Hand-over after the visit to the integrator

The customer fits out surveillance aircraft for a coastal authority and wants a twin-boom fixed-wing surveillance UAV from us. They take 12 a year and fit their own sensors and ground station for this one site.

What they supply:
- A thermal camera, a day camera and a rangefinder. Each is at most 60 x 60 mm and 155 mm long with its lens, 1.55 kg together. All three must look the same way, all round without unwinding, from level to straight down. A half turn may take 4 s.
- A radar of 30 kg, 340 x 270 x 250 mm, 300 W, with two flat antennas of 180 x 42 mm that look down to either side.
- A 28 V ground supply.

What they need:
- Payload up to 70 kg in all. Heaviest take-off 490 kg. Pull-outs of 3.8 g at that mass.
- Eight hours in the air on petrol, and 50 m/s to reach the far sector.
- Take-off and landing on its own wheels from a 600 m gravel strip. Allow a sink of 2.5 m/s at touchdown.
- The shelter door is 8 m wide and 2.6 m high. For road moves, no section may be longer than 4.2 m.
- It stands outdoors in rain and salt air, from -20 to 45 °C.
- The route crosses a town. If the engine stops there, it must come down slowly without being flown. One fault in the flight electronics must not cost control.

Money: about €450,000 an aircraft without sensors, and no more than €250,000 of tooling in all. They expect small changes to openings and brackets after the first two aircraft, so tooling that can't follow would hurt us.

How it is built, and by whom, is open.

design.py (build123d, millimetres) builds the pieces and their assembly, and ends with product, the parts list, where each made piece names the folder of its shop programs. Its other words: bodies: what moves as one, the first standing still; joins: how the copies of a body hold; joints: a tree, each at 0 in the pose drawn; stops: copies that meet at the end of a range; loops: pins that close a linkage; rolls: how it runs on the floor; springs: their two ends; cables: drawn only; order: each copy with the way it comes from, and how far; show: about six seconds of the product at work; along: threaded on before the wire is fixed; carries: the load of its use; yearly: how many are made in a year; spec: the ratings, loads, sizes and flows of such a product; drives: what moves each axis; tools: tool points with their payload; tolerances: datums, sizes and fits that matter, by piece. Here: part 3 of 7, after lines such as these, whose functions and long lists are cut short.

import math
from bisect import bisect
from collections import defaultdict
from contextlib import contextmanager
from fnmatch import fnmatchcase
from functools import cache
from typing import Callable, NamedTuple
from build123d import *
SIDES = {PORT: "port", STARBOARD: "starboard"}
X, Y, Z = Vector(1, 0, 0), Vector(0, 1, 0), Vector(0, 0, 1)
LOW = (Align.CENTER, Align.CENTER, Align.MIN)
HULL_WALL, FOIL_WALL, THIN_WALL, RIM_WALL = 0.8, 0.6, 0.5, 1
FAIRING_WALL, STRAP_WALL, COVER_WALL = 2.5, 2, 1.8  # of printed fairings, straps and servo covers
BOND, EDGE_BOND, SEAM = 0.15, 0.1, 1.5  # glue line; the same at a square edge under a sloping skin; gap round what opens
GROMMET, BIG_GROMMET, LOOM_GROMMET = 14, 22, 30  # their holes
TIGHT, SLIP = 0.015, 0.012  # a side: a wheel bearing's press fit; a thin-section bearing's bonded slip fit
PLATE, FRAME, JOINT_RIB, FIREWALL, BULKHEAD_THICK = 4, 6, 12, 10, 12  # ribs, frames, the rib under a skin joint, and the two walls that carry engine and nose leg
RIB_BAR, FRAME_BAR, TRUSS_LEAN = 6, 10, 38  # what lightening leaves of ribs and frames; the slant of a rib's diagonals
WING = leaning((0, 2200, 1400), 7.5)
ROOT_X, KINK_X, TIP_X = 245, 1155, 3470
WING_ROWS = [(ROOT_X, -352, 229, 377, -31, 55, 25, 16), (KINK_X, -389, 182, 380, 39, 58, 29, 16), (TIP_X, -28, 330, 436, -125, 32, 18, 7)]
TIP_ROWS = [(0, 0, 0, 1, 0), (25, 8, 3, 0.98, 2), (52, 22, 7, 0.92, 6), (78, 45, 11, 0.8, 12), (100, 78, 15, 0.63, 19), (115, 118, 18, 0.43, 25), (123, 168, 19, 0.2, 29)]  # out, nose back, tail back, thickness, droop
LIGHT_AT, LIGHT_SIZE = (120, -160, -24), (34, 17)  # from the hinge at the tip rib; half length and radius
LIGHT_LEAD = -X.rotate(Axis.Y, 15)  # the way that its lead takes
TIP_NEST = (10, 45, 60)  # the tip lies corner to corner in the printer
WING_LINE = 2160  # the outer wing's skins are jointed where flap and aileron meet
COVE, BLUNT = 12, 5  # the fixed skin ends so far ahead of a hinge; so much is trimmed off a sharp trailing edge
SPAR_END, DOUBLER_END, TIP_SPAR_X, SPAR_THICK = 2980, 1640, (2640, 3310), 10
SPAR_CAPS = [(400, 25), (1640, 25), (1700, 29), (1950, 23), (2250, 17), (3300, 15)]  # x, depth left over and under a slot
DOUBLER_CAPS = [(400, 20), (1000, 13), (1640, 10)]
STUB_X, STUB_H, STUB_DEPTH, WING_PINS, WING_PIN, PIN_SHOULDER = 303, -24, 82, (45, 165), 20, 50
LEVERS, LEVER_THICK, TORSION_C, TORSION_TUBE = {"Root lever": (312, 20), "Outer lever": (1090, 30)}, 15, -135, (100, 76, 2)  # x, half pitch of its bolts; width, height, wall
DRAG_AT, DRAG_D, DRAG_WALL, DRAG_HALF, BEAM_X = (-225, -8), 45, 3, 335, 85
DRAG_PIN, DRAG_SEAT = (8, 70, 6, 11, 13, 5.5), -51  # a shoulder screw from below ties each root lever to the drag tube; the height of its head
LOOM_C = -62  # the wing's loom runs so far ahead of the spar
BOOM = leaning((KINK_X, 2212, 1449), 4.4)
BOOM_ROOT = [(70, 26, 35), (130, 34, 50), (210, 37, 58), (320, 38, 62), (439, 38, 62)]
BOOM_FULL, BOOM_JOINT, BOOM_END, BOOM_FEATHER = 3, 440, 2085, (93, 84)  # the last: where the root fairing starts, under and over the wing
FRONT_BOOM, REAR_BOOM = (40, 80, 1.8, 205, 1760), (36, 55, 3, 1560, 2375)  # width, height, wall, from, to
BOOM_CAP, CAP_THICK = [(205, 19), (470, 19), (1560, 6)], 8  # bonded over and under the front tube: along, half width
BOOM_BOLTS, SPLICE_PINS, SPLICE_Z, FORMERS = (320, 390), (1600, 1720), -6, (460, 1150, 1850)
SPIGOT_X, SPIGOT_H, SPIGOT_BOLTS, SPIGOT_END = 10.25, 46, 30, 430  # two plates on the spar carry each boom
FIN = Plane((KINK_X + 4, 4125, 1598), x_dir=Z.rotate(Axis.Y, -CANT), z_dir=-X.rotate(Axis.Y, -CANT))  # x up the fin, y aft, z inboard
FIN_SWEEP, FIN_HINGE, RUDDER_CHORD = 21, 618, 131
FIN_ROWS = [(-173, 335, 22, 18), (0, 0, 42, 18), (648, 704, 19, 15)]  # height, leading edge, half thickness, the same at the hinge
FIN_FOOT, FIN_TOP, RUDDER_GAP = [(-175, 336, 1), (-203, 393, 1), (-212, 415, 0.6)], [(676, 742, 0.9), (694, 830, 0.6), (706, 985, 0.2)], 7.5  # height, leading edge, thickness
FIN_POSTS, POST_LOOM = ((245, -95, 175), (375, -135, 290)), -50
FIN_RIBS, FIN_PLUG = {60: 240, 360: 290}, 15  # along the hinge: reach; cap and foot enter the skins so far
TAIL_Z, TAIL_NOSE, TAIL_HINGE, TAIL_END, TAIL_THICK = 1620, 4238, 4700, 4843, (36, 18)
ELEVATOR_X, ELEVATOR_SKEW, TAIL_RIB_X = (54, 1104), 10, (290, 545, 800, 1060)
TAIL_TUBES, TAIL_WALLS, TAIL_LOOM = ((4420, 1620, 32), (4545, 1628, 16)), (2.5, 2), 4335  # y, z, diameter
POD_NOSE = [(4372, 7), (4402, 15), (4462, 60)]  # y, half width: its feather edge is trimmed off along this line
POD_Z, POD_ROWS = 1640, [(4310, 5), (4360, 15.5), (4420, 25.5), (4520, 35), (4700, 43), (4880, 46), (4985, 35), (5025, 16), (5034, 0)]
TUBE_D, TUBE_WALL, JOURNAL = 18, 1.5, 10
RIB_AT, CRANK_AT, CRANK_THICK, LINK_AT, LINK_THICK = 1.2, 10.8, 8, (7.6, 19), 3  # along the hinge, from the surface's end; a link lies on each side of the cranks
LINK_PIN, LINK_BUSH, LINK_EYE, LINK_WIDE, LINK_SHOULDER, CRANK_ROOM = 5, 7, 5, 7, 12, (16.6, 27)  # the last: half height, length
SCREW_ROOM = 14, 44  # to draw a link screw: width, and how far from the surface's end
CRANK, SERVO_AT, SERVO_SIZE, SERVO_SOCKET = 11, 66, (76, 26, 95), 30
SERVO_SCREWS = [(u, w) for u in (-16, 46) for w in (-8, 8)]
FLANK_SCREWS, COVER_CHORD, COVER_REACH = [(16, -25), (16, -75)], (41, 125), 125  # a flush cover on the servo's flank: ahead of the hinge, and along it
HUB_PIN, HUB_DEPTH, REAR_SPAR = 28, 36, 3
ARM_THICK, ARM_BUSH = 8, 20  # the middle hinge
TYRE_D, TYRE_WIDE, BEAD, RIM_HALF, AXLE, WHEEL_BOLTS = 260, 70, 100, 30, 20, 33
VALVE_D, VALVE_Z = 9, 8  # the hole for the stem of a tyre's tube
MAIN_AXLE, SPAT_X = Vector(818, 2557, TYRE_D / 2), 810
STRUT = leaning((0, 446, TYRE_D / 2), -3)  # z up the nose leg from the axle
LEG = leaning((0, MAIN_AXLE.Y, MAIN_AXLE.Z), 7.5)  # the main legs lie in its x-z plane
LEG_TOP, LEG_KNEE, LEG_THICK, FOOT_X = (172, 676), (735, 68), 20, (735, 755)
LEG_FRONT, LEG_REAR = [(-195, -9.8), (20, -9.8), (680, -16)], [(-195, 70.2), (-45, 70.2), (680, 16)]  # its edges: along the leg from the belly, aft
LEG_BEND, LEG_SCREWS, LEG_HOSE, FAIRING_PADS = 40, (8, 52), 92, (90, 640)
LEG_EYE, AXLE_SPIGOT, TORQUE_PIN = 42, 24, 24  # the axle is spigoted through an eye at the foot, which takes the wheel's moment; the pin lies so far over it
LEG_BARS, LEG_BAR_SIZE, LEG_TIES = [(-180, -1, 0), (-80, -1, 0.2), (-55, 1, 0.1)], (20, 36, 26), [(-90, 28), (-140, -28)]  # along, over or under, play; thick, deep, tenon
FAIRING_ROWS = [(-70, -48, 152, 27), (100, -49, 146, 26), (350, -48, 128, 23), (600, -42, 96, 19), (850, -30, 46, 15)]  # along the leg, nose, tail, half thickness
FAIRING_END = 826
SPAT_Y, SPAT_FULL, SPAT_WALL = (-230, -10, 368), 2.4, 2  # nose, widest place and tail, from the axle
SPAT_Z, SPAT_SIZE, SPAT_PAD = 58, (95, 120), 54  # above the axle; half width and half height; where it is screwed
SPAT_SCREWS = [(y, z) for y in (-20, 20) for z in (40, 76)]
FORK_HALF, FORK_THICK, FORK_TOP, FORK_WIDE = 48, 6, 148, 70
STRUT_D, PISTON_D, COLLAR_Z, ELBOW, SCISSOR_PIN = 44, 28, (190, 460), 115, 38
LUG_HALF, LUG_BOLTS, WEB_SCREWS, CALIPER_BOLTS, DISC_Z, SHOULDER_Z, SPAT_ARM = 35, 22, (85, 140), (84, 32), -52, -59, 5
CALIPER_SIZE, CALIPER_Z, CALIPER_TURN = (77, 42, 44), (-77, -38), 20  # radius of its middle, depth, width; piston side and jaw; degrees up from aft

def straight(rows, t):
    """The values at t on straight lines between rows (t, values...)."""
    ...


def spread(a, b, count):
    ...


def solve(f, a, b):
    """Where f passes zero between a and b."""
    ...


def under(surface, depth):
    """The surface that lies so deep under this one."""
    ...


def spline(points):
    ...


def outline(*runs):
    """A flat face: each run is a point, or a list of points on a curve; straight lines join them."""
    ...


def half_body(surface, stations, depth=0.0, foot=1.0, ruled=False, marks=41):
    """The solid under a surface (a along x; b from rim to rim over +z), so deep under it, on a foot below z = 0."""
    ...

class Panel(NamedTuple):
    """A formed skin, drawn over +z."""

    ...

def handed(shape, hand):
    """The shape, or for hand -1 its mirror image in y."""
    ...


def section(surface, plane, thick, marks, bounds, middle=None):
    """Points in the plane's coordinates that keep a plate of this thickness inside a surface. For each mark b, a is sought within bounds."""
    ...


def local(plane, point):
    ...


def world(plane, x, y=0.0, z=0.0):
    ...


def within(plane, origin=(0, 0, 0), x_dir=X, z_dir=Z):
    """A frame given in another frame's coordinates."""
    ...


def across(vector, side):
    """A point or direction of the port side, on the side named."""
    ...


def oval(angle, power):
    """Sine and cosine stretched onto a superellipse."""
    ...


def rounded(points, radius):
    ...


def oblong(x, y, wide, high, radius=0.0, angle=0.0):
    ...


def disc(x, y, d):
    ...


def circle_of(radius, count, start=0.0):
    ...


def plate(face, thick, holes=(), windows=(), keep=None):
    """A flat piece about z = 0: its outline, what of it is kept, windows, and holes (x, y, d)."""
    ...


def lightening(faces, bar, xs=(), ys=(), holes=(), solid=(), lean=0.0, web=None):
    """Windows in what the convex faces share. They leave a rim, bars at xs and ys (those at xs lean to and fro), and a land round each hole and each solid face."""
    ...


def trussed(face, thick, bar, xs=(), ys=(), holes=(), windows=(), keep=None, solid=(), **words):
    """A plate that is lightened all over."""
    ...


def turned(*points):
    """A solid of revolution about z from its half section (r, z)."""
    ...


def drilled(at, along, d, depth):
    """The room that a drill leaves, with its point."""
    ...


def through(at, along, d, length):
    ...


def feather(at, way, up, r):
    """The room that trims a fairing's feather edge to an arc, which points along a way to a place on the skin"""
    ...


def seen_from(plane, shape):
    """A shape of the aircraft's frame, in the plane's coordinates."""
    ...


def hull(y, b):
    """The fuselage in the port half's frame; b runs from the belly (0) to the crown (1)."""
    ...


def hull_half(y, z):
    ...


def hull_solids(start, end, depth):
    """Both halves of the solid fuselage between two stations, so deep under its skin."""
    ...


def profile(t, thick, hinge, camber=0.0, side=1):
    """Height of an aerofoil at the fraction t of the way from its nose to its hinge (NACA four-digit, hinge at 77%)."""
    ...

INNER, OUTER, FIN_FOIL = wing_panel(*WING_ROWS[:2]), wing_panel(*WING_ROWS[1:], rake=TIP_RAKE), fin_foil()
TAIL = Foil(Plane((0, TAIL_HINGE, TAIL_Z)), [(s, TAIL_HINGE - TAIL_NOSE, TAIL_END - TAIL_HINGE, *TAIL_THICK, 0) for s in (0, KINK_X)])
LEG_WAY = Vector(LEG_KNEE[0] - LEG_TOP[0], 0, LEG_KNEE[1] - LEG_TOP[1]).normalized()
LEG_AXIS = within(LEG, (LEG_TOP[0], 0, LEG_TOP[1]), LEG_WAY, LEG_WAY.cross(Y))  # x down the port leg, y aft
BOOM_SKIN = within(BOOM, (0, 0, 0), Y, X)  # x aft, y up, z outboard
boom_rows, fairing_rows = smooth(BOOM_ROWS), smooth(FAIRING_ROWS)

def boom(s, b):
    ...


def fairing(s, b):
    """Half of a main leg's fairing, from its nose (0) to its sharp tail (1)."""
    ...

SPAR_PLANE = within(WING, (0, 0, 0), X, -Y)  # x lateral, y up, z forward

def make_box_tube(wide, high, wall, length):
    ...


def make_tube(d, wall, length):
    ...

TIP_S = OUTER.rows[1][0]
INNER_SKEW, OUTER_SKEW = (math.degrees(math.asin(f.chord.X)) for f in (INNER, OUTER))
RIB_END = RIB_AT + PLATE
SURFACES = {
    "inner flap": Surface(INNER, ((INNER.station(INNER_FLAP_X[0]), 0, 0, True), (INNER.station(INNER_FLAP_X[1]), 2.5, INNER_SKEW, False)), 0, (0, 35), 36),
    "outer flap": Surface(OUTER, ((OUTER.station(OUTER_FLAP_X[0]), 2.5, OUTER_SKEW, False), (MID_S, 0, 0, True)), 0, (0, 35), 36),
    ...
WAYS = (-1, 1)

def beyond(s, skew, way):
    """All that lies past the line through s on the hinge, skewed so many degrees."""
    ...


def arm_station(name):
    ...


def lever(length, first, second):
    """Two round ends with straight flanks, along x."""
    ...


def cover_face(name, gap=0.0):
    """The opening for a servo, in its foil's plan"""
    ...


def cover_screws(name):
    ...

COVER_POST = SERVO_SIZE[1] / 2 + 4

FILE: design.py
def make_servo_cover(name, hand):
    """Drawn over +z, as the skin that it lies in. Its two posts stand on the servo."""
    foil, plan = SURFACES[name].foil, cover_face(name, SEAM / 2)
    surface, span = foil.half(1 if foil is FIN_FOIL else -1), [plan.bounding_box().min.X - 20, plan.bounding_box().max.X + 20]
    with BuildPart() as cover:
        extrude(plan, 100, dir=Z)
        add(half_body(surface, span, COVER_WALL, 4, True), mode=Mode.SUBTRACT)
        with Locations(*((x, y, SERVO_SIZE[1] / 2) for x, y in cover_screws(name))):
            Cylinder(7, 80, align=LOW)
        add(half_body(surface, span, ruled=True), mode=Mode.INTERSECT)
        if foil is FIN_FOIL:  # it runs down to the fin's foot
            extrude(beyond(foil.rows[0][0] + SEAM / 2, FIN_SWEEP, -1), 100, dir=Z, mode=Mode.SUBTRACT)
        with Locations(*((x, y, COVER_POST + 60) for x, y in cover_screws(name))):
            CounterBoreHole(2.25, 4.2, 60, 70)
    return handed(cover.part, hand)


def spar_face(x):
    """Half the main spar's thickness there, with its glue line."""
    return SPAR_THICK * (1.5 if x < DOUBLER_END else 0.5) + BOND


def foil_section(foil, plane, thick, depth=FOIL_WALL + EDGE_BOND):
    s = local(foil.plane, plane.origin).X
    return section(foil.inside(depth), plane, thick, spread(-1, 1, 41), (s - 160, s + 160))


def hinge_rib_plane(name, k):
    return SURFACES[name].foil.hinge(SURFACES[name].ends[k][0], WAYS[k]).offset(RIB_AT + PLATE / 2)


def tail_holes(plane):
    return [(*tuple(local(plane, (0, y, z)))[:2], d) for y, z, d in [*((y, z, d + 0.2) for y, z, d in TAIL_TUBES), (TAIL_LOOM, TAIL_Z, 18)]]


def make_hinge_rib(name, k):
    """x forward from the hinge. It carries the bush, and at the driven end the servo, which leaves with its crank by a slot toward the cover."""
    foil, ends, driven = SURFACES[name][:3]
    plane, (s, _, _, tailed) = hinge_rib_plane(name, k), ends[k]
    holes = [(0, 0, JOURNAL + 2)] + [(SERVO_AT + u, w, 4.5) for u, w in SERVO_SCREWS] * (k == driven)
    at_tip = name == "aileron" and k == 1
    if foil is TAIL:
        reach, holes = (600, holes + tail_holes(plane)) if k == driven else (90, holes)
    elif foil is FIN_FOIL:
        reach = SERVO_AT + 70
    elif at_tip:
        reach, holes = 600, holes + [(200, 0, 30), (270, 0, 30)]
    else:
        reach = (local(WING, plane.origin).Y - spar_face(plane.origin.X)) / foil.chord.Y - 0.3
    points = foil_section(foil, plane, PLATE)
    r, edge = foil.radius(s) - 1, COVE + 5 if foil is FIN_FOIL else COVE - 1  # the fin's foot slants up past it
    with BuildSketch() as rib:
        add(outline(points))
        add(oblong((reach + edge) / 2, 0, reach - edge, 200), mode=Mode.INTERSECT)
        if tailed:
            add(outline((COVE - 1, r - 1.5), (0, r), (-foil.tail(s) + 12, 1.5), (-foil.tail(s) + 12, -1.5), (0, -r), (COVE - 1, 1.5 - r)))
        else:
            add(lever(20, 12, 12))
        if k == driven:
            out = plane.y_dir.dot(foil.plane.z_dir) * (1 if foil is FIN_FOIL else -1)
            add(oblong(SERVO_AT, out * 44, JOURNAL + 2, 100, JOURNAL / 2 + 0.9), mode=Mode.SUBTRACT)
            add(oblong(sum(COVER_CHORD) / 2, out * 50, COVER_CHORD[1] - COVER_CHORD[0], 100) - outline(foil_section(foil, plane, PLATE, COVER_WALL + 0.3)), mode=Mode.SUBTRACT)
    face, start = rib.sketch.face(), SERVO_AT + 56 if k == driven else SURFACES[name].spar
    windows = lightening([outline(points), oblong((start + reach) / 2, 0, reach - start, 200)], RIB_BAR + 2, spread(start, reach, 2 + int(reach - start) // 90)[1:-1], (), holes) if reach > start + 50 else ()
    return plate(face, PLATE, holes, windows)


def arm_plane(name):
    return SURFACES[name].foil.hinge(arm_station(name), -1)


def arm_hole(name):
    return (SURFACES[name].spar - REAR_SPAR / 2, 0, 0), -X, 4, 11


def make_hinge_arm(name):
    """The middle hinge, x forward. It is screwed and bonded to the rear spar."""
    foil, foot = SURFACES[name].foil, arm_hole(name)[0][0]
    with BuildPart() as arm:
        with BuildSketch():
            add(outline(foil_section(foil, arm_plane(name), ARM_THICK)))
            add(oblong((COVE + 6 + foot) / 2, 0, foot - COVE - 6, 200), mode=Mode.INTERSECT)
            Circle(foil.radius(arm_station(name)) + 2, mode=Mode.SUBTRACT)
            add(oblong(foot / 2, 0, foot, 12))
            Circle(ARM_BUSH / 2 + 3.5)
        extrude(amount=ARM_THICK / 2, both=True)
        Hole(ARM_BUSH / 2)
        add(drilled(*arm_hole(name)), mode=Mode.SUBTRACT)
    return arm.part


def spar_edges(foil, plane, thick, marks, depth=FOIL_WALL + BOND):
    """Where a spar in this plane meets the two skins."""
    inside, middle = foil.inside(depth), local(plane, world(foil.plane, sum(marks) / len(marks)))
    return [section(lambda b, s: inside(s, b), plane, thick, marks, (0.02 * face, 1.05 * face), middle) for face in (1, -1)]


def rear_spar_plane(name):
    return within(SURFACES[name].foil.plane, (0, -SURFACES[name].spar, 0), X, -Y)


def make_rear_spar(name):
    foil, ends = SURFACES[name][:2]
    start, end = ends[0][0] - RIB_AT + BOND, ends[1][0] + RIB_AT - BOND
    if foil is FIN_FOIL:
        end = FIN_FOIL.rows[2][0] - 16
    upper, lower = spar_edges(foil, rear_spar_plane(name), REAR_SPAR, spread(start - 30, end + 30, 15))
    arm, step = arm_station(name), 2.2 * foil.radius(arm_station(name))
    bars = [arm + step * k for k in range(-20, 21) if start + 30 < arm + step * k < end - 30]
    return trussed(outline(upper, lower[::-1]), REAR_SPAR, RIB_BAR + 1, bars, (), [(arm, 0, 4.5)], keep=oblong((start + end) / 2, 0, end - start, 200), solid=[oblong(arm, 0, 16, 100)], lean=TRUSS_LEAN, web=RIB_BAR)


# ---------------------------------------------------------------- wing


WING_PARTS = {"Inner": (INNER, "inner flap"), "Middle": (OUTER, "outer flap"), "Outer": (OUTER, "aileron")}


def wing_foil(x):
    return INNER if x < KINK_X else OUTER


def wing_panel_of(part, face):
    """The upper (1) or lower (-1) skin, trimmed to the fuselage, the kink and the joint."""
    foil, control = WING_PARTS[part]
    surface = foil.half(face)
    both = (surface, under(surface, FOIL_WALL))
    place = lambda p: world(foil.plane, p.X, p.Y, p.Z * face)
    length = foil.rows[1][0]

    def edge(clear, bounds, way):
        ends = [max((f(solve(lambda s: clear(place(f(s, b))), *bounds), b) for f in both), key=lambda p: -way * p.X).X for b in marks]
        line = [Vector(x, surface(x, b).Y) for x, b in zip(ends, marks)]
        first, last = line[0] + (line[0] - line[1]).normalized() * 30, line[-1] + (line[-1] - line[-2]).normalized() * 20
        return outline([first, *line, last], (last.X + way * 250, last.Y), (first.X + way * 250, first.Y - 60))

    marks = [0.02, *spread(0.12, 1, 15)]
    covers, joint = (cover_face(control),) * (face < 0), foil.station(WING_LINE)
    if foil is INNER:
        cuts = edge(lambda p: p.X - hull_half(p.Y, p.Z) - 4, (-140, 100), -1), edge(lambda p: p.X - KINK_X + 0.5, (length - 80, length + 80), 1)
        head, rim = (Vector(p.X, p.Y, -p.Z) for p in (local(foil.plane, world(drag_pin_frame(), 0, 0, z)) for z in (10, 11)))
        holes = ((head, rim - head, DRAG_PIN[4] + 2),) * (face < 0)
        return Panel(surface, [-150, 110, length - 60, length + 70], FOIL_WALL, (-110, length + 40), cuts, holes, ruled=True, aft=-COVE, windows=covers)
    if part == "Middle":
        cuts = edge(lambda p: p.X - KINK_X - 0.5, (-80, 80), -1), beyond(joint - 0.5, OUTER_SKEW, 1)
        return Panel(surface, [-50, 60, joint + 60], FOIL_WALL, (-45, joint + 5), cuts, ruled=True, aft=-COVE, windows=covers)
    return Panel(surface, spread(joint - 60, length + 50, 34), FOIL_WALL, (joint - 50, length), (beyond(joint + 0.5, OUTER_SKEW, -1), *covers), aft=-COVE)


def wing_heights(x, c):
    """The upper and the lower face of the wing, in its frame."""
    nose, aft, _, height, half, hinge, camber = straight(WING_ROWS, x)
    return [height + profile((c - nose) / (aft - nose), half, hinge, camber, way) for way in (1, -1)]


def spar_run(foil, plane, thick, x0, x1):
    ends = [local(foil.plane, world(WING, x, 0, straight(WING_ROWS, x)[3])) for x in (x0, x1)]
    return spar_edges(foil, plane, thick, spread(*(p.X - p.Y * foil.chord.X / foil.chord.Y for p in ends), 9))


def spar_slot(x, caps=SPAR_CAPS):
    upper, lower = wing_heights(x, 0)
    deep = upper - lower - 2 * (FOIL_WALL + straight(caps, x)[0])
    return oblong(x, (upper + lower) / 2, 112, deep, min(18, deep / 2 - 0.5), math.degrees(math.asin(wing_foil(x).plane.x_dir.dot(WING.z_dir))))


def spigot_bolts():
    return [(KINK_X + way * SPIGOT_X, SPIGOT_H + up * SPIGOT_BOLTS) for way in WAYS for up in WAYS]


def lever_bolts(name):
    """Their heights in the lever's plane."""
    x, half = LEVERS[name]
    return [sum(wing_heights(x, 0)) / 2 - straight(WING_ROWS, x)[3] + way * half for way in WAYS]


def lever_holes():
    return [tuple(local(SPAR_PLANE, world(rib_plane(x), 0, h)))[:2] for name, (x, _) in LEVERS.items() for h in lever_bolts(name)]


def make_wing_spar(end):
    """The plate, or ending sooner a doubler."""
    thick = SPAR_THICK * (1 if end == SPAR_END else 3) + 0.4
    (up_in, low_in), (up_out, low_out) = spar_run(INNER, SPAR_PLANE, thick, STUB_X, KINK_X - 6), spar_run(OUTER, SPAR_PLANE, thick, KINK_X + 6, end)
    top, bottom = STUB_H + STUB_DEPTH / 2, STUB_H - STUB_DEPTH / 2
    face = outline((15, top), (STUB_X - 40, top), up_in, up_out, low_out[::-1], low_in[::-1], (STUB_X - 40, bottom), (15, bottom))
    slots = [spar_slot(x, SPAR_CAPS if end == SPAR_END else DOUBLER_CAPS) for x in (*spread(400, 1000, 5), *spread(1310, 2870, 12)) if x + 70 < end]
    bolts = [(x, h, 9) for x, h in spigot_bolts() + lever_holes()]
    return plate(face, SPAR_THICK, [*((x, STUB_H, WING_PIN) for x in WING_PINS), *bolts, (KINK_X, SPIGOT_H, GROMMET)], slots)


TIP_SPAR = SPAR_PLANE.offset(-(SPAR_THICK + PLATE) / 2 - BOND)
TIP_LOOM_X = 3075


def make_tip_spar():
    """Lapped on the main spar's rear face, it carries on to the tip."""
    upper, lower = spar_run(OUTER, TIP_SPAR, PLATE, *TIP_SPAR_X)
    return plate(outline(upper, lower[::-1]), PLATE, windows=[spar_slot(x) for x in (2728, 2870, TIP_LOOM_X, 3220)])


def rib_plane(x):
    """x aft from the main spar, y up."""
    span = wing_foil(x).plane.z_dir.cross(-WING.y_dir) if x > LEVERS["Root lever"][0] else X
    return Plane(world(WING, x, 0, straight(WING_ROWS, x)[3]), x_dir=WING.y_dir, z_dir=span)


def torsion_frame():
    """z runs outboard from the tube's middle."""
    (inner, _), (outer, _) = LEVERS.values()
    return within(rib_plane((inner + outer) / 2), (TORSION_C, 15, 0))


def torsion_length():
    (inner, _), (outer, _) = LEVERS.values()
    return outer - inner + 2 * LEVER_THICK


def make_torsion_tube():
    return make_box_tube(*TORSION_TUBE, torsion_length())


def rib_thick(x):
    return JOINT_RIB if x == WING_LINE else PLATE


def rib_loom(x, d=BIG_GROMMET):
    return LOOM_C, 0.6 * straight(WING_ROWS, x)[6], d


def torsion_window(x, thick):
    plane, tube = rib_plane(x), torsion_frame()
    at, way = local(plane, tube.origin), local(plane, plane.origin + tube.z_dir)
    wide, high = (size + 2 * BOND for size in TORSION_TUBE[:2])
    return oblong(TORSION_C, at.Y - at.Z * way.Y / way.Z, wide, (high + thick * abs(way.Y)) / way.Z)


def ahead_of_spar(x):
    return oblong(-250 - spar_face(x), 0, 500, 300)


def make_nose_rib(x):
    thick, windows = rib_thick(x), [torsion_window(x, PLATE)] if x < KINK_X else []
    bars = (-270, TORSION_C, LOOM_C) if windows else [LOOM_C - k * 1.6 * straight(WING_ROWS, x)[4] for k in (2, 1, 0)]
    return trussed(outline(foil_section(wing_foil(x), rib_plane(x), thick)), thick, max(RIB_BAR, 0.75 * thick), bars, (), [rib_loom(x)], windows, ahead_of_spar(x), lean=TRUSS_LEAN * (not windows))


def lever_plate(x):
    plane, holes = rib_plane(x), [rib_loom(x, 26)]
    if x == LEVERS["Root lever"][0]:
        holes.append((*tuple(local(plane, world(WING, x, *DRAG_AT)))[:2], DRAG_D + 0.2))
    face, tube = outline(foil_section(INNER, plane, LEVER_THICK)), torsion_window(x, LEVER_THICK)
    windows = lightening([face], 12, solid=[oblong(holes[-1][0] + 100 if len(holes) > 1 else TORSION_C + 70, 0, 260, 200)])
    return plate(face, LEVER_THICK, holes, [tube, *windows], ahead_of_spar(x))


def drag_pin_frame():
    """Under the head of the port one, with z down."""
    return within(WING, (LEVERS["Root lever"][0], DRAG_AT[0], DRAG_SEAT), X, -Z)


def drag_pin_seat():
    return local(rib_plane(LEVERS["Root lever"][0]), drag_pin_frame().origin)


def make_lever(name):
    """A thick nose rib, bolted through the spar. The root one is pinned to the drag tube, which so takes the wing's fore-and-aft moment."""
    x, _ = LEVERS[name]
    with BuildPart() as rib:
        add(lever_plate(x))
        for h in lever_bolts(name):
            add(drilled((-spar_face(x), h, 0), -X, 8, 26), mode=Mode.SUBTRACT)
        if name == "Root lever":
            d, long, tap, _, head, _ = DRAG_PIN
            with Locations(drag_pin_seat()):
                Box(head + 3, 30, 2 * LEVER_THICK, align=(Align.CENTER, Align.MAX, Align.CENTER), mode=Mode.SUBTRACT)
            add(drilled(drag_pin_seat(), Y, d, long + 1), mode=Mode.SUBTRACT)
            add(through(drag_pin_seat(), Y, tap, 200), mode=Mode.SUBTRACT)
    return rib.part


def make_drag_tube():
    with BuildPart() as tube:
        add(make_tube(DRAG_D, DRAG_WALL, 2 * DRAG_HALF))
        for way in WAYS:
            add(through((0, 0, way * LEVERS["Root lever"][0]), Y, DRAG_PIN[0], 2 * DRAG_D), mode=Mode.SUBTRACT)
    return tube.part


def make_rear_rib(x):
    foil = wing_foil(x)
    start = spar_face(x) + (PLATE + BOND) * (x > TIP_SPAR_X[0])
    end = straight(WING_ROWS, x)[1] - (SURFACES["aileron"].spar + REAR_SPAR / 2) / foil.chord.Y - rib_thick(x) / 2 * abs(foil.chord.X) - EDGE_BOND
    face, keep = outline(foil_section(foil, rib_plane(x), rib_thick(x))), oblong((start + end) / 2, 0, end - start, 300)
    return trussed(face, rib_thick(x), max(RIB_BAR, 0.75 * rib_thick(x)), [start + 0.62 * (end - start)], keep=keep, lean=-TRUSS_LEAN)


def whole(s, ahead, behind, thick, hinge, camber=0.0, chord=Y, lift=0.0, blunt=0.8):
    """A whole section through a foil and the surface behind it."""
    place = lambda y, z: X * s + chord * y + Z * (z + lift)
    nose = [place(-ahead * (1 - b * b), profile(b * b, thick, hinge, camber, math.copysign(1, b))) for b in spread(-1, 1, 25)]
    tail = [nose[-1], place(behind, blunt), place(behind, -blunt), nose[0]]
    return Wire([spline(nose), *(Edge.make_line(a, b) for a, b in zip(tail, tail[1:]))])


def crank_room(start, end, low=CRANK_ROOM[0]):
    """Round a surface's cranks, links and servo screws, in its hinge's frame; the cranks point to +y."""
    high = CRANK_ROOM[0]
    return Pos(0, 0, (start + end) / 2) * plate(lever(SERVO_AT + 46, high, high), end - start, keep=oblong(0, 50 - low, 400, 100))


def make_tip_light():
    long, r = LIGHT_SIZE
    with BuildPart() as light:
        with BuildSketch():
            Ellipse(r, long)
            split(bisect_by=Plane.YZ)
        revolve(axis=Axis.Y)
    return light.part


def tip_section(out, nose, tail, k, droop, wall=0.0):
    """The wing's last section, shortened, thinned and lowered; with a wall, the room inside it."""
    last = [OUTER.point(solve(lambda s: OUTER.point(s, b).X - TIP_S, TIP_S - 1, TIP_S + 50), b) for b in spread(-1, 1, 25)]
    ahead, camber = -last[12].Y, [(p.Z + q.Z) / 2 for p, q in zip(last, last[::-1])]
    thick, behind, blunt = max(p.Z - mid for p, mid in zip(last, camber)), 60 if wall else OUTER.tail(TIP_S) + tail, wall or 0.8
    points = [Vector(out, p.Y * (1 - (nose + 3 * wall) / ahead), mid * k + (p.Z - mid) * (k - 1.25 * wall / thick) - droop) for p, mid in zip(last, camber)]
    aft = [points[-1], Vector(out, behind, blunt - droop), Vector(out, behind, -blunt - droop), points[0]]
    return Wire([spline(points), *(Edge.make_line(a, b) for a, b in zip(aft, aft[1:]))])

@cache
def wing_tip():
    drive, wide, long = Plane((0, 0, 0), x_dir=-Y, z_dir=X).location, SCREW_ROOM[0], SCREW_ROOM[1] - RIB_END
    pocket = drive * crank_room(-1, CRANK_ROOM[1] - RIB_END, 12.5)
    with BuildPart() as tip:
        add(Solid.make_loft([tip_section(*row) for row in TIP_ROWS]))
        room = [tip_section(out + 3 * (out == 0), *rest, FAIRING_WALL) for out, *rest in TIP_ROWS[:5]]
        add(Solid.make_loft(room) - Solid.make_box(long + 3, 220, 80, Plane((0, -COVER_CHORD[1] - 8, -40))), mode=Mode.SUBTRACT)  # it stays solid round the crank
        add(pocket, mode=Mode.SUBTRACT)
        add(drive * Solid.extrude(oblong(SERVO_AT / 2 + 20, CRANK - 1, SERVO_AT + 40 + wide, wide, 6), Z * long), mode=Mode.SUBTRACT)
        add(through((0, -200, 0), X, 30, 10), mode=Mode.SUBTRACT)
        extrude(Pos(-TIP_S - BOND, 0) * cover_face("aileron"), 60, dir=-Z, mode=Mode.SUBTRACT)
        with Locations(LIGHT_AT):
            add(make_tip_light().scale(1.006, about=(0, 0, 0)), mode=Mode.SUBTRACT)
        with BuildSketch(Plane(Vector(LIGHT_AT) - X, x_dir=Y, z_dir=X)):
            Ellipse(LIGHT_SIZE[0] + 0.4, LIGHT_SIZE[1] + 0.2)
        extrude(amount=20, mode=Mode.SUBTRACT)
        add(through(Vector(LIGHT_AT) + LIGHT_LEAD * 32, LIGHT_LEAD, 6, 50), mode=Mode.SUBTRACT)
    with BuildPart() as nested:
        add(Rot(*TIP_NEST) * tip.part)
    return nested.part


def make_wing_tip(hand):
    return handed(wing_tip(), hand)


def wedge(foil, s):
    """The fixed tail of a section, in a hinge's frame."""
    r, tail = foil.radius(s), foil.tail(s)
    return outline((COVE - 0.5, r + 1.2), (0, r), (-tail, 0.8), (-tail, -0.8), (0, -r), (COVE - 0.5, -r - 1.2))


ROOT_HINGE = INNER.hinge(SURFACES["inner flap"].ends[0][0], -1)


@cache
def root_fillet():
    pocket = crank_room(0, SCREW_ROOM[1])
    with BuildPart() as stub:
        extrude(Pos(0, 0, RIB_END + BOND) * wedge(INNER, 30), 120, dir=Z)
        add(pocket, mode=Mode.SUBTRACT)
        add(seen_from(ROOT_HINGE, hull_solids(2340, 2660, -1.5)[0]), mode=Mode.SUBTRACT)
        with Locations((-52, 0, RIB_END + 3)):
            Box(56, 18, 120, align=LOW, mode=Mode.SUBTRACT)
    return stub.part


def make_root_fillet(hand):
    return handed(root_fillet(), hand)


# ---------------------------------------------------------------- booms

SPIGOT = within(WING, (KINK_X, 0, 0), Y, X)  # x aft from the spar, y up
SPIGOT_FACE, SPIGOT_HALF = spar_face(KINK_X), FRONT_BOOM[1] / 2 - FRONT_BOOM[2] - 0.15


def on_spigot(s, z):
    return local(SPIGOT, world(BOOM, 0, s, z))


def make_boom_spigot():
    """Bolted end-on to the spar, it necks through the wing's trailing edge and fills the boom tube's depth."""
    edges = []
    for k, way in enumerate((1, -1)):
        neck = [Vector(c, wing_heights(KINK_X, c)[k] - way * 4.5) for c in (SPIGOT_FACE, 90, WING_ROWS[1][2] - COVE + 4)]
        edges.append(neck + [on_spigot(s, way * (SPIGOT_HALF - lead)) for s, lead in ((FRONT_BOOM[3] - 12, 0), (SPIGOT_END - 8, 0), (SPIGOT_END, 3))])
    fall = -math.degrees(math.acos(BOOM.y_dir.dot(WING.y_dir)))
    windows = [oblong(85, SPIGOT_H - 3, 70, 30, 14, fall), *(oblong(*tuple(on_spigot(s, 4))[:2], 90, 34, 16, fall) for s in (258, 365))]
    with BuildPart() as spigot:
        add(plate(outline(*edges[0], *edges[1][::-1]), LEVER_THICK, windows=windows))
        for at, along, d, depth in spigot_holes():
            add(drilled(at, along, d, depth), mode=Mode.SUBTRACT)
    return spigot.part


def spigot_holes():
    up = on_spigot(0, 1) - on_spigot(0, 0)
    return [*(((SPIGOT_FACE, SPIGOT_H + way * SPIGOT_BOLTS, 0), X, 8, 26) for way in WAYS), *((on_spigot(s, -SPIGOT_HALF), up, 6, 18) for s in BOOM_BOLTS)]


def boom_screws():
    return [(way * SPIGOT_X, s) for s in BOOM_BOLTS for way in WAYS]


def box_tube(size):
    """Along x. The two pins of the splice pass through it."""
    wide, high, wall, start, end = size
    with BuildPart() as tube:
        with BuildSketch(Plane.YZ.offset(start)):
            Rectangle(high, wide)
            Rectangle(high - 2 * wall, wide - 2 * wall, mode=Mode.SUBTRACT)
        extrude(amount=end - start)
        with Locations(*((s, SPLICE_Z) for s in SPLICE_PINS)):
            Hole(3)
    return tube.part


def make_front_boom_tube():
    with BuildPart() as tube:
        add(box_tube(FRONT_BOOM))
        for z, s in boom_screws():
            add(through((s, -FRONT_BOOM[1] / 2, z), Y, 6.6, 8), mode=Mode.SUBTRACT)
    return tube.part


def make_boom_cap():
    """x along the boom. The screws of the wing joint pass through the lower one."""
    return plate(outline(*BOOM_CAP, *((s, -half) for s, half in BOOM_CAP[::-1])), CAP_THICK, [(s, x, 6.6) for x, s in boom_screws()])


def boom_holes():
    """For the tailplane's tubes and its loom."""
    return [(local(BOOM_SKIN, (KINK_X, y, z)), d) for y, z, d in [*((y, z, d + 0.1) for y, z, d in TAIL_TUBES), (TAIL_LOOM, TAIL_Z - 4, GROMMET)]]


def make_rear_boom_tube():
    with BuildPart() as tube:
        add(box_tube(REAR_BOOM))
        for at, d in boom_holes():
            add(through(at, Z, d, 60), mode=Mode.SUBTRACT)
    return tube.part


def boom_panel():
    return Panel(boom, spread(BOOM_JOINT - 20, BOOM_END + 15, 15), THIN_WALL, (BOOM_JOINT, BOOM_END))


def make_former(s):
    half = section(under(boom, THIN_WALL + BOND), Plane((s, 0, 0), x_dir=Z, z_dir=-X), PLATE, spread(0.01, 0.99, 17), (s - 50, s + 50))
    wide, high = (FRONT_BOOM if s < FRONT_BOOM[4] else REAR_BOOM)[:2]
    windows = [oblong(0, 0, wide + 2 * BOND, high + 2 * BOND)]
    if s < BOOM_CAP[-1][0]:
        windows.append(oblong(0, 0, 2 * straight(BOOM_CAP, s - PLATE)[0] + 2 * BOND, high + 2 * CAP_THICK + 4 * BOND))
    return plate(outline(half, [Vector(-p.X, p.Y) for p in half[::-1]]), PLATE, windows=windows)


def ring(s, wide, high, power, lift=0.0):
    """A superellipse across x."""
    return Wire([Edge.make_spline([Vector(s, lift + high * c, wide * n) for n, c in (oval(math.pi * k / 12, power) for k in range(24))], periodic=True)])


def wing_envelope(foil, s0, s1):
    """The rear of the fixed wing between two stations, a glue line larger."""
    rings = []
    for s in (s0, s1):
        last = math.sqrt(1 - (COVE - 0.4) / foil.chord.Y / straight(foil.rows, s)[0])
        upper, lower = ([foil.point(s, face * b) + Z * (0.3 * face) for b in spread(0.8, last, 6)] for face in (1, -1))
        rings.append(Wire([spline(upper), Edge.make_line(upper[-1], lower[-1]), spline(lower[::-1]), Edge.make_line(lower[0], upper[0])]))
    return foil.plane.location * Solid.make_loft(rings, True)


@cache
def boom_root():
    """Fairs the boom into the wing, and covers the spigots and the outer flap's crank."""
    s0 = SURFACES["outer flap"].ends[0][0]
    hinge = OUTER.hinge(s0, -1)
    stub = Plane(hinge.origin - X * (RIB_END + 1.8), x_dir=-WING.y_dir, z_dir=-X)
    with BuildPart() as root:
        add(Solid.make_loft([ring(*row, BOOM_FULL) for row in BOOM_ROOT]))
        add(seen_from(BOOM_SKIN, stub.location * Solid.extrude(wedge(OUTER, s0), Z * 30)))
        add(Solid.make_loft([ring(s, wide - 2.5, high - 2.5, BOOM_FULL) for s, wide, high in [(140, 34, 50), *BOOM_ROOT[2:4], (SPIGOT_END - 12, *BOOM_ROOT[4][1:])]]), mode=Mode.SUBTRACT)
        add(Solid.make_loft([ring(s, 35, 53, BOOM_FULL) for s in (FRONT_BOOM[3] - 10, FRONT_BOOM[3] - 1)]))  # a web that is bonded to the spigots
        add(seen_from(BOOM_SKIN, wing_envelope(INNER, INNER.rows[1][0] - 70, INNER.rows[1][0] + 6)), mode=Mode.SUBTRACT)
        add(seen_from(BOOM_SKIN, wing_envelope(OUTER, -6, 90)), mode=Mode.SUBTRACT)
        add(seen_from(BOOM_SKIN, hinge.location * crank_room(0, CRANK_ROOM[1] + 10)), mode=Mode.SUBTRACT)  # right through its wall
        with Locations((250, 0, 0)):
            Box(400, 2 * (SPIGOT_HALF + BOND), 2 * (SPIGOT_X + BOND) + LEVER_THICK, mode=Mode.SUBTRACT)
        with Locations((FRONT_BOOM[3] - 1, 0, 0)):
            Box(300, FRONT_BOOM[1] + 2 * CAP_THICK + 1.4, FRONT_BOOM[0] + 1, align=(Align.MIN, Align.CENTER, Align.CENTER), mode=Mode.SUBTRACT)
        for way, s in zip(WAYS, BOOM_FEATHER):
            add(feather((s, way * SPIGOT_HALF, 0), -X, Y, 20), mode=Mode.SUBTRACT)
        for z, s in boom_screws():
            add(through((s, -60, z), Y, 12, 30), mode=Mode.SUBTRACT)
    return root.part


def make_boom_root(hand):
    return handed(boom_root(), hand)


# ---------------------------------------------------------------- tail


def fin_half(point, inset=0.0):
    """Half the fin's thickness at a point of its plan."""
    ahead, _, thick, hinge, _ = straight(FIN_FOIL.rows, point.X - point.Y * FIN_FOIL.chord.X / FIN_FOIL.chord.Y)
    t = 1 + (point.Y / FIN_FOIL.chord.Y - 2 * inset) / ahead
    return max(profile(t, thick, hinge) - inset, 0) if t > 0 else 0


def boom_notch(face):
    """Where the boom runs into the fin's inner (1) or outer (-1) skin."""

    def clear(p):
        nearest = 9
        for w in spread(fin_half(p, 2.4), 48, 12):
            q = local(BOOM_SKIN, world(FIN_FOIL.plane, p.X, p.Y, w * face))
            wide, high = boom_rows(min(q.X, BOOM_END))
            nearest = min(nearest, abs(q.Z / (wide + 1)) ** BOOM_FULL + abs(q.Y / (high + 1)) ** BOOM_FULL)
        return max(nearest - 1, q.X - BOOM_END - 3)

    middle = local(FIN_FOIL.plane, world(FIN, 2, 0, 0))
    rays = [FIN_FOIL.chord.rotate(Axis.Z, a) for a in (-110, -80, -55, -38, -26, -16, -8, 0, 8, 16, 26, 38, 55, 80, 110)]
    edge = [Vector(middle.X, middle.Y) + ray * (solve(lambda r: clear(middle + ray * r), 0, 200) + 1) for ray in rays]
    return outline(edge, edge[-1] - FIN_FOIL.chord * 60, edge[0] - FIN_FOIL.chord * 60)


def fin_panel(face):
    first, last = FIN_FOIL.rows[0][0], FIN_FOIL.rows[2][0]
    cuts = beyond(first, FIN_SWEEP, -1), beyond(last, FIN_SWEEP, 1), boom_notch(face), *[cover_face("rudder")] * (face > 0)
    holes = []
    for y, z, d in [*((y, z, d + 2) for y, z, d in TAIL_TUBES), (TAIL_LOOM, TAIL_Z - 2, 14)] * (face > 0):
        p = local(FIN_FOIL.plane, (KINK_X - 36, y, z))
        holes.append((p, local(FIN_FOIL.plane, FIN_FOIL.plane.origin - X), d))
    return Panel(FIN_FOIL.half(1), [first - 25, -20, 0, 20, last + 25], FOIL_WALL, (first - 400, last + 50), cuts, tuple(holes), ruled=True, aft=-COVE)


def post_plane(k):
    return within(FIN, (0, FIN_POSTS[k][0], 0), X, Y)


def make_fin_post(k):
    y, low, high = FIN_POSTS[k]
    plane, cos = post_plane(k), FIN_FOIL.chord.Y
    runs = [spar_edges(FIN_FOIL, plane, PLATE, spread(a / cos, b / cos, 8)) for a, b in ((low, -1), (1, high))]
    seat = local(plane, world(BOOM, 0, (plane.origin.Y - BOOM.origin.Y) / BOOM.y_dir.Y, 0))
    roll = math.degrees(math.atan2(Z.dot(plane.y_dir), Z.dot(plane.x_dir)))
    window = oblong(seat.X, seat.Y, REAR_BOOM[1] + 0.8, REAR_BOOM[0] + 0.3, 0, roll)
    holes = [(POST_LOOM, 0, GROMMET), *((x, 0, 38 - x // 14) for x in range(85, high - 30, 50))]
    return plate(outline(runs[0][0], runs[1][0], runs[1][1][::-1], runs[0][1][::-1]), PLATE, holes, [window])


def fin_rib_plane(s):
    return within(FIN_FOIL.plane, (s, 0, 0), -Y, X)


def make_fin_rib(s):
    start, reach = SURFACES["rudder"].spar + REAR_SPAR / 2 + BOND, FIN_RIBS[s]
    face = outline(foil_section(FIN_FOIL, fin_rib_plane(s), PLATE))
    return trussed(face, PLATE, RIB_BAR, [start + 70 * k for k in (1, 2, 3)], keep=oblong(start + reach / 2, 0, reach, 200))


def fin_plug(row, start, end):
    """The tongue of the foot (0) or the cap (2) between the skins, from and to so far ahead of the hinge."""
    s, way = FIN_FOIL.rows[row][0], 1 - row
    points = [X * s - FIN_FOIL.chord * ahead for ahead in spread(start, end, 7)]
    inner, outer = ([p - X * (way * 3) + Z * (face * (fin_half(p) - FOIL_WALL - BOND)) for p in points] for face in (1, -1))
    rim = Wire([spline(inner), Edge.make_line(inner[-1], outer[-1]), spline(outer[::-1]), Edge.make_line(outer[0], inner[0])])
    return Solid.extrude(Face(rim), X * (way * (FIN_PLUG + 3)))


def fin_sections(row, rows, inset=0.0):
    """Sections of a cap that starts at a row of the fin."""
    start, _, thick, hinge = row
    wires = []
    for h, nose, k in [(start + math.copysign(1, start) * (BOND - inset / 2), row[1], 1), *rows]:
        ahead = FIN_HINGE + h * FIN_FOIL.chord.X / FIN_FOIL.chord.Y - nose
        if inset:
            wires.append(whole(h / FIN_FOIL.chord.Y, ahead - 3 * inset, 14, thick * k - inset, hinge * k - inset, chord=FIN_FOIL.chord, blunt=13))
        else:
            shift = min(ahead - 20, 0)
            wires.append(whole(h / FIN_FOIL.chord.Y, ahead - shift, RUDDER_CHORD + shift, thick * k, hinge * k, chord=FIN_FOIL.chord).moved(Pos(FIN_FOIL.chord * -shift)))
    return wires


def make_fin_foot():
    pocket = seen_from(FIN_FOIL.plane, FIN_FOIL.hinge(SURFACES["rudder"].ends[0][0], -1).location * crank_room(0, CRANK_ROOM[1] - 4))
    with BuildPart() as foot:
        add(Solid.make_loft(fin_sections(FIN_ROWS[0], FIN_FOOT), True))
        add(Solid.make_loft(fin_sections(FIN_ROWS[0], FIN_FOOT[1:2], 2), True), mode=Mode.SUBTRACT)
        add(fin_plug(0, 145, 185))
        add(pocket, mode=Mode.SUBTRACT)
    return foot.part


def make_fin_cap():
    """It carries the rudder's upper bush."""
    seat = SURFACES["rudder"].ends[1][0] + RIB_AT
    with BuildPart() as cap:
        add(Solid.make_loft(fin_sections(FIN_ROWS[2], FIN_TOP), True))
        add(fin_plug(2, 40, 130))
        with Locations(Plane((seat, 0, 0), z_dir=X)):
            Cylinder(9, 12, align=LOW)
            Cylinder(JOURNAL / 2 + 1.05, 6, align=LOW, mode=Mode.SUBTRACT)
        with Locations(Plane(X * (FIN_FOIL.rows[2][0] - 1) - FIN_FOIL.chord * 70, x_dir=FIN_FOIL.chord, z_dir=FIN_FOIL.chord.cross(Z))):
            Box(80, 22, 2 * 20, mode=Mode.SUBTRACT)
    return cap.part


def tailplane_panel(face):
    surface = TAIL.half(1)

    def clear(p):
        q = local(FIN_FOIL.plane, world(TAIL.plane, p.X, p.Y, p.Z * face))
        return q.Z - fin_half(q) - 1.2

    marks = [0.06, 0.18, 0.3, *spread(0.42, 1, 7)]
    line = [Vector(min(solve(lambda s: clear(f(s, b)), 1050, KINK_X + 20) for f in (surface, under(surface, FOIL_WALL))), surface(0, b).Y) for b in marks]
    line = [line[0] + (line[0] - line[1]).normalized() * 20, *line, line[-1] + (line[-1] - line[-2]).normalized() * 20]
    cuts = tuple(outline([across(p, side) for p in line], (side * 1300, line[-1].Y), (side * 1300, line[0].Y)) for side in SIDES)
    covers = tuple(Pos((side - 1) * cover_face("elevator").center().X, 0) * cover_face("elevator") for side in SIDES if face < 0)
    return Panel(surface, [-KINK_X - 25, 80 - KINK_X, KINK_X - 80, KINK_X + 25], FOIL_WALL, (-KINK_X, KINK_X), cuts, ruled=True, aft=-COVE, windows=covers)


def tail_rib_plane(x):
    return within(TAIL.plane, (x, 0, 0), -Y, X)


def make_tail_tube(k):
    return make_tube(TAIL_TUBES[k][2], TAIL_WALLS[k], 2 * KINK_X + REAR_BOOM[0])


def make_tail_rib():
    plane, start = tail_rib_plane(TAIL_RIB_X[0]), SURFACES["elevator"].spar + REAR_SPAR / 2 + BOND
    holes = tail_holes(plane)
    return trussed(outline(foil_section(TAIL, plane, PLATE)), PLATE, RIB_BAR, sorted([90, *(x for x, _, _ in holes)]), (), holes, keep=oblong(start + 300, 0, 600, 200))


POD = Plane((0, TAIL_HINGE, TAIL_Z))


def pod_body(inset=0.0):
    rows = [(r - inset, y - TAIL_HINGE - inset * (y > 4900)) for y, r in POD_ROWS if r - inset > 1]
    return Pos(0, 0, POD_Z - TAIL_Z) * Rot(-90, 0, 0) * turned((0, rows[0][1]), [*rows, (0, POD_ROWS[-1][0] - TAIL_HINGE - inset)])


def make_pod_front():
    with BuildPart() as front:
        add(pod_body())
        add(pod_body(FAIRING_WALL) & Solid.make_box(200, 400, 200, Plane((-100, POD_ROWS[2][0] - TAIL_HINGE, -100))), mode=Mode.SUBTRACT)
        edge = [*((half, y - TAIL_HINGE) for y, half in POD_NOSE), (POD_NOSE[-1][1], -COVE)]
        extrude(outline(*edge, *((-x, y) for x, y in edge[::-1])), 200, dir=Z, mode=Mode.INTERSECT)
        add(half_body(TAIL.half(1), [-80, 80], -BOND, ruled=True), mode=Mode.SUBTRACT)
    return front.part


def make_pod_tail():
    """It covers both elevator cranks."""
    wide = ELEVATOR_X[0] - RIB_END - BOND
    middle = Plane((0, 0, 0), x_dir=-Y, z_dir=X).location
    with BuildPart() as tail:
        add(pod_body())
        split(bisect_by=Plane((0, 0.5 - COVE, 0), z_dir=Y))
        add(middle * Solid.extrude(Pos(0, 0, -wide) * wedge(TAIL, 0), Z * 2 * wide))
        add(pod_body(2.5), mode=Mode.SUBTRACT)
        add(middle * crank_room(-wide - 1, wide + 1), mode=Mode.SUBTRACT)
    return tail.part


# ---------------------------------------------------------------- gear


def fairing_panel(face):
    """The outer (1) or inner (-1) half, trimmed to the belly."""

    def clear(p):
        x, y, z = world(LEG_AXIS, p.X, p.Y, p.Z * face)
        return hull(y, solve(lambda b: hull(y, b).Z - x, 0, 0.5)).Y - z - 2

    marks = [0.08, 0.2, 0.35, 0.5, 0.65, 0.8, 0.9, 0.98]
    line = [max((f(solve(lambda s: clear(f(s, b)), -70, 90), b) for f in (fairing, under(fairing, THIN_WALL))), key=lambda p: p.X).X for b in marks]
    line = [Vector(s, fairing(s, b).Y) for s, b in zip(line, marks)]
    line = [line[0] + (line[0] - line[1]).normalized() * 16, *line, line[-1] + (line[-1] - line[-2]).normalized() * 16]
    return Panel(fairing, spread(FAIRING_ROWS[0][0], FAIRING_ROWS[-1][0], 12), THIN_WALL, (-55, FAIRING_END), (outline(line, (-150, line[-1].Y), (-150, line[0].Y)),))


KNEE_S = (sum(FOOT_X) / 2 - LEG_TOP[0]) / LEG_WAY.X
KNEE_TURN = LEG_WAY.get_angle(-Z)
KNEE_HALF = (LEG_BEND + LEG_THICK / 2) * math.tan(math.radians(KNEE_TURN / 2))
FOOT_LONG = LEG_TOP[1] + KNEE_S * LEG_WAY.Z - KNEE_HALF  # its straight part, down to the axle


def leg_plan(end):
    """The leaf as cut, x along it."""
    return outline(*LEG_FRONT, (end, LEG_FRONT[-1][1]), (end, LEG_REAR[-1][1]), *LEG_REAR[::-1])


def leg_holes():
    """Place, way in and diameter: two screws at the root, the axle's spigot and the pin that clocks the torque plate."""
    foot = lambda x, z: local(LEG_AXIS, world(LEG, x, 0, z))
    inboard = foot(0, 0) - foot(1, 0)
    return [*((Vector(LEG_BARS[0][0], c, LEG_THICK / 2), -Z, 11) for c in LEG_SCREWS), (foot(FOOT_X[1], 0), inboard, AXLE_SPIGOT), (foot(FOOT_X[1], TORQUE_PIN), inboard, 5)]


def make_leg(hand):
    centre, down = Vector(KNEE_S - KNEE_HALF, -LEG_BEND - LEG_THICK / 2), X.rotate(Axis.Z, -KNEE_TURN)
    with BuildPart() as leg:
        with BuildSketch(Plane.XZ):
            with BuildLine():
                ends = []
                for r in (LEG_BEND, LEG_BEND + LEG_THICK):
                    knee = CenterArc(centre, r, 90, -KNEE_TURN)
                    ends.append((Vector(LEG_FRONT[0][0], centre.Y + r), knee @ 1 + down * FOOT_LONG))
                    Line(ends[-1][0], knee @ 0)
                    Line(knee @ 1, ends[-1][1])
                for pair in zip(*ends):
                    Line(*pair)
            make_face()
        extrude(amount=100, both=True)
        extrude(leg_plan(KNEE_S + 100), 100, both=True, mode=Mode.INTERSECT)
        axle, inboard, _ = leg_holes()[2]
        with Locations(Plane(axle, z_dir=inboard)):
            Cylinder(LEG_EYE / 2, LEG_THICK, align=LOW)
        for at, along, d in leg_holes():
            add(through(at, along, d, 2.4 * LEG_THICK), mode=Mode.SUBTRACT)
    return handed(leg.part, hand)


def make_fairing_pad(s):
    """Between the leaf and half of its fairing; x aft."""
    edge = section(under(fairing, THIN_WALL + BOND), Plane((s, 0, 0), x_dir=Y, z_dir=X), FRAME, spread(0.15, 0.9, 17), (s - 50, s + 50))
    (front,), (rear,) = straight(LEG_FRONT, s), straight(LEG_REAR, s + FRAME)
    return plate(outline(edge, (edge[-1].X, 0), (edge[0].X, 0)), FRAME, keep=oblong((front + rear) / 2, LEG_THICK / 2 + BOND + 20, rear - front - 2, 40))


def make_tyre():
    r, w = TYRE_D / 2, TYRE_WIDE / 2
    flank = [(BEAD / 2 + 12, RIM_HALF - 4), (r - 55, w - 2.5), (r - 38, w), (r - 18, w - 5), (r - 5, w - 18), (r, 0)]
    return turned((BEAD / 2, RIM_HALF - 4), flank + [(a, -b) for a, b in flank[-2::-1]], (BEAD / 2, 4 - RIM_HALF))


def make_rim():
    """Half a wheel, with a seat for a 6004 bearing. The tube's bent valve stem comes through its seat and out of a lightening hole."""
    with BuildPart() as rim:
        add(turned((17, 0), (BEAD / 2 - 1, 0), (BEAD / 2, 1), (BEAD / 2, RIM_HALF - 4), (BEAD / 2 + 11, RIM_HALF - 4), (BEAD / 2 + 11, RIM_HALF), (21.5, RIM_HALF), (21 - TIGHT, RIM_HALF - 0.5), (21 - TIGHT, RIM_HALF - 12), (17, RIM_HALF - 12)))
        with PolarLocations(WHEEL_BOLTS, 3):
            Hole(3.3)
        with PolarLocations(WHEEL_BOLTS + 2, 3, 60):
            Hole(10)
        add(through((-BEAD / 2, 0, VALVE_Z), X, VALVE_D, 30), mode=Mode.SUBTRACT)
    return rim.part


def make_main_axle():
    """Its spigot passes the torque plate and the leg's eye; the screw only draws the flange home."""
    r, spigot, end = AXLE / 2 - 0.01, AXLE_SPIGOT / 2 - 0.015, SHOULDER_Z - PLATE - LEG_THICK + 1.5
    with BuildPart() as axle:
        add(turned((0, end), (spigot - 0.5, end), (spigot, end + 0.5), (spigot, SHOULDER_Z), (20, SHOULDER_Z), (20, SHOULDER_Z + 4), (13, SHOULDER_Z + 4), (13, -RIM_HALF),
                   (r, -RIM_HALF), (r, RIM_HALF - 1), (r - 0.5, RIM_HALF - 0.5), (0, RIM_HALF - 0.5)))
        add(drilled((0, 0, end), Z, 10, 28), mode=Mode.SUBTRACT)
        add(drilled((0, 0, RIM_HALF - 0.5), -Z, 10, 28), mode=Mode.SUBTRACT)
    return axle.part


def make_nose_axle():
    r, half = AXLE / 2 - 0.01, FORK_HALF - 0.2
    with BuildPart() as axle:
        add(turned((0, -half), (r - 0.5, -half), (r, 0.5 - half), (r, half - 0.5), (r - 0.5, half), (0, half)))
        for way in WAYS:
            add(drilled((0, 0, way * half), Z * -way, 10, 24), mode=Mode.SUBTRACT)
    return axle.part


def make_axle_spacer(long):
    return make_ring(26, AXLE + 0.2, long)


def make_axle_cap():
    return make_ring(26, 10.5, SPAT_X + SPAT_PAD - SPAT_ARM - MAIN_AXLE.X - RIM_HALF)


def make_brake_disc():
    return plate(disc(0, 0, 160), PLATE, [(0, 0, 48), *((x, y, 6.6) for x, y in circle_of(WHEEL_BOLTS, 3)), *((x, y, 16) for x, y in circle_of(45, 9, 20))])


def caliper_bolts():
    return [(CALIPER_BOLTS[0], way * CALIPER_BOLTS[1]) for way in WAYS]


def make_torque_plate():
    """x toward the caliper, whose body lies in its fork."""
    (r, deep, wide), (x, y) = CALIPER_SIZE, CALIPER_BOLTS
    face = rounded([(-20, -20), (x - 20, -y - 10), (x + 10, -y - 10), (x + 10, y + 10), (x - 20, y + 10), (-20, 36)], 9)
    pin = Y.rotate(Axis.Z, -CALIPER_TURN) * TORQUE_PIN
    return plate(face, PLATE, [(0, 0, AXLE_SPIGOT + 0.2), (pin.X, pin.Y, 5), *((x, y, 6.6) for x, y in caliper_bolts())], [oblong(r + 20, 0, deep + 42, wide + 2, 8)])


def make_caliper():
    with BuildPart() as caliper:
        extrude(Pos(0, 0, CALIPER_Z[0]) * oblong(CALIPER_SIZE[0], 0, *CALIPER_SIZE[1:], 8), CALIPER_Z[1] - CALIPER_Z[0])
        extrude(Pos(0, 0, SHOULDER_Z) * oblong(CALIPER_BOLTS[0] + 2, 0, 18, 2 * CALIPER_BOLTS[1] + 16, 7), 13)
        with Locations((0, 0, DISC_Z + PLATE / 2)):
            Cylinder(81.5, PLATE + 0.6, mode=Mode.SUBTRACT)
        with Locations(*caliper_bolts()):
            Hole(3)
    return caliper.part


def make_spat_arm():
    """x aft from the axle, y up."""
    return plate(rounded([(-14, -14), (14, -14), (32, 34), (32, 86), (-32, 86), (-32, 34)], 10), SPAT_ARM, [(0, 0, 10.5), *((y, z, 5) for y, z in SPAT_SCREWS)])


@cache
def spat_body(inset):
    """Along x, aft from the axle; y up, z lateral."""
    nose, widest, tail = SPAT_Y[0] + inset, SPAT_Y[1], SPAT_Y[2] - 3 * inset
    front = [(widest - (widest - nose) * c, s) for s, c in (oval(a, 2.3) for a in spread(0.03, math.pi / 2, 9))]
    rear = [(widest + (tail - widest) * t, 1 - t**1.9) for t in spread(0, 0.992, 9)[1:]]
    return Solid.make_loft([ring(s, (SPAT_SIZE[0] - inset) * k, (SPAT_SIZE[1] - inset) * k, SPAT_FULL, SPAT_Z) for s, k in front + rear])


def spat_frame(main):
    return Plane((SPAT_X, MAIN_AXLE.Y, MAIN_AXLE.Z) if main else STRUT.origin, x_dir=Y, z_dir=X)


@cache
def spat(main):
    frame, offset = spat_frame(main), (MAIN_AXLE.X - SPAT_X) * main
    with BuildPart() as shell:
        add(spat_body(0))
        room = spat_body(SPAT_WALL)
        for way in [1] if main else WAYS:
            for x in (SPAT_SCREWS[0][0], SPAT_SCREWS[-1][0]):
                pad = oblong(x, (SPAT_SCREWS[0][1] + SPAT_SCREWS[1][1]) / 2, 20, 58, 9.9)
                room -= Solid.extrude(Pos(0, 0, way * SPAT_PAD) * pad, Z * (way * 60))
        add(room, mode=Mode.SUBTRACT)
        for way in [1] if main else WAYS:
            with Locations(*(Plane((x, y, way * (SPAT_PAD + 46)), z_dir=Z * way) for x, y in SPAT_SCREWS)):
                CounterBoreHole(2.75, 5.5, 40, 48)
        with Locations((0, -100, offset - 4 * main)):  # round the tyre and the brake disc
            Box(2 * 134, 180, TYRE_WIDE + (32 if main else 16), mode=Mode.SUBTRACT)
        if main:
            gap = [whole(s, -nose + 0.75 * tail + 5, 0.25 * tail + 6, thick + 2.5, 0.3 * thick + 2.5, blunt=2.5).moved(Pos(0, 0.75 * tail + 2)) for s, (nose, tail, thick) in ((s, fairing_rows(s)) for s in (740, FAIRING_END + 14))]
            add(seen_from(frame, LEG_AXIS.location * Solid.make_loft(gap, True)), mode=Mode.SUBTRACT)
        else:
            add(seen_from(frame, STRUT.location * Solid.extrude(Pos(0, 0, 155) * oblong(0, -5, STRUT_D + 3, STRUT_D + 13, STRUT_D / 2 + 1.4), Z * 40)), mode=Mode.SUBTRACT)
    return shell.part


def make_spat(main, end, hand=1):
    """Its front (-1) or rear (1) half. They part at the leg, so that each comes off."""
    with BuildPart() as half:
        add(spat(main))
        split(bisect_by=Plane((end * 0.2, 0, 0), z_dir=X * end))
    return handed(half.part, hand)


def fork_screws():
    return [local(STRUT, STRUT.origin + Vector(0, y, z)) for y, z in SPAT_SCREWS]


FORK_BEND, FORK_BOLTS, FORK_END = 12, 27, -18
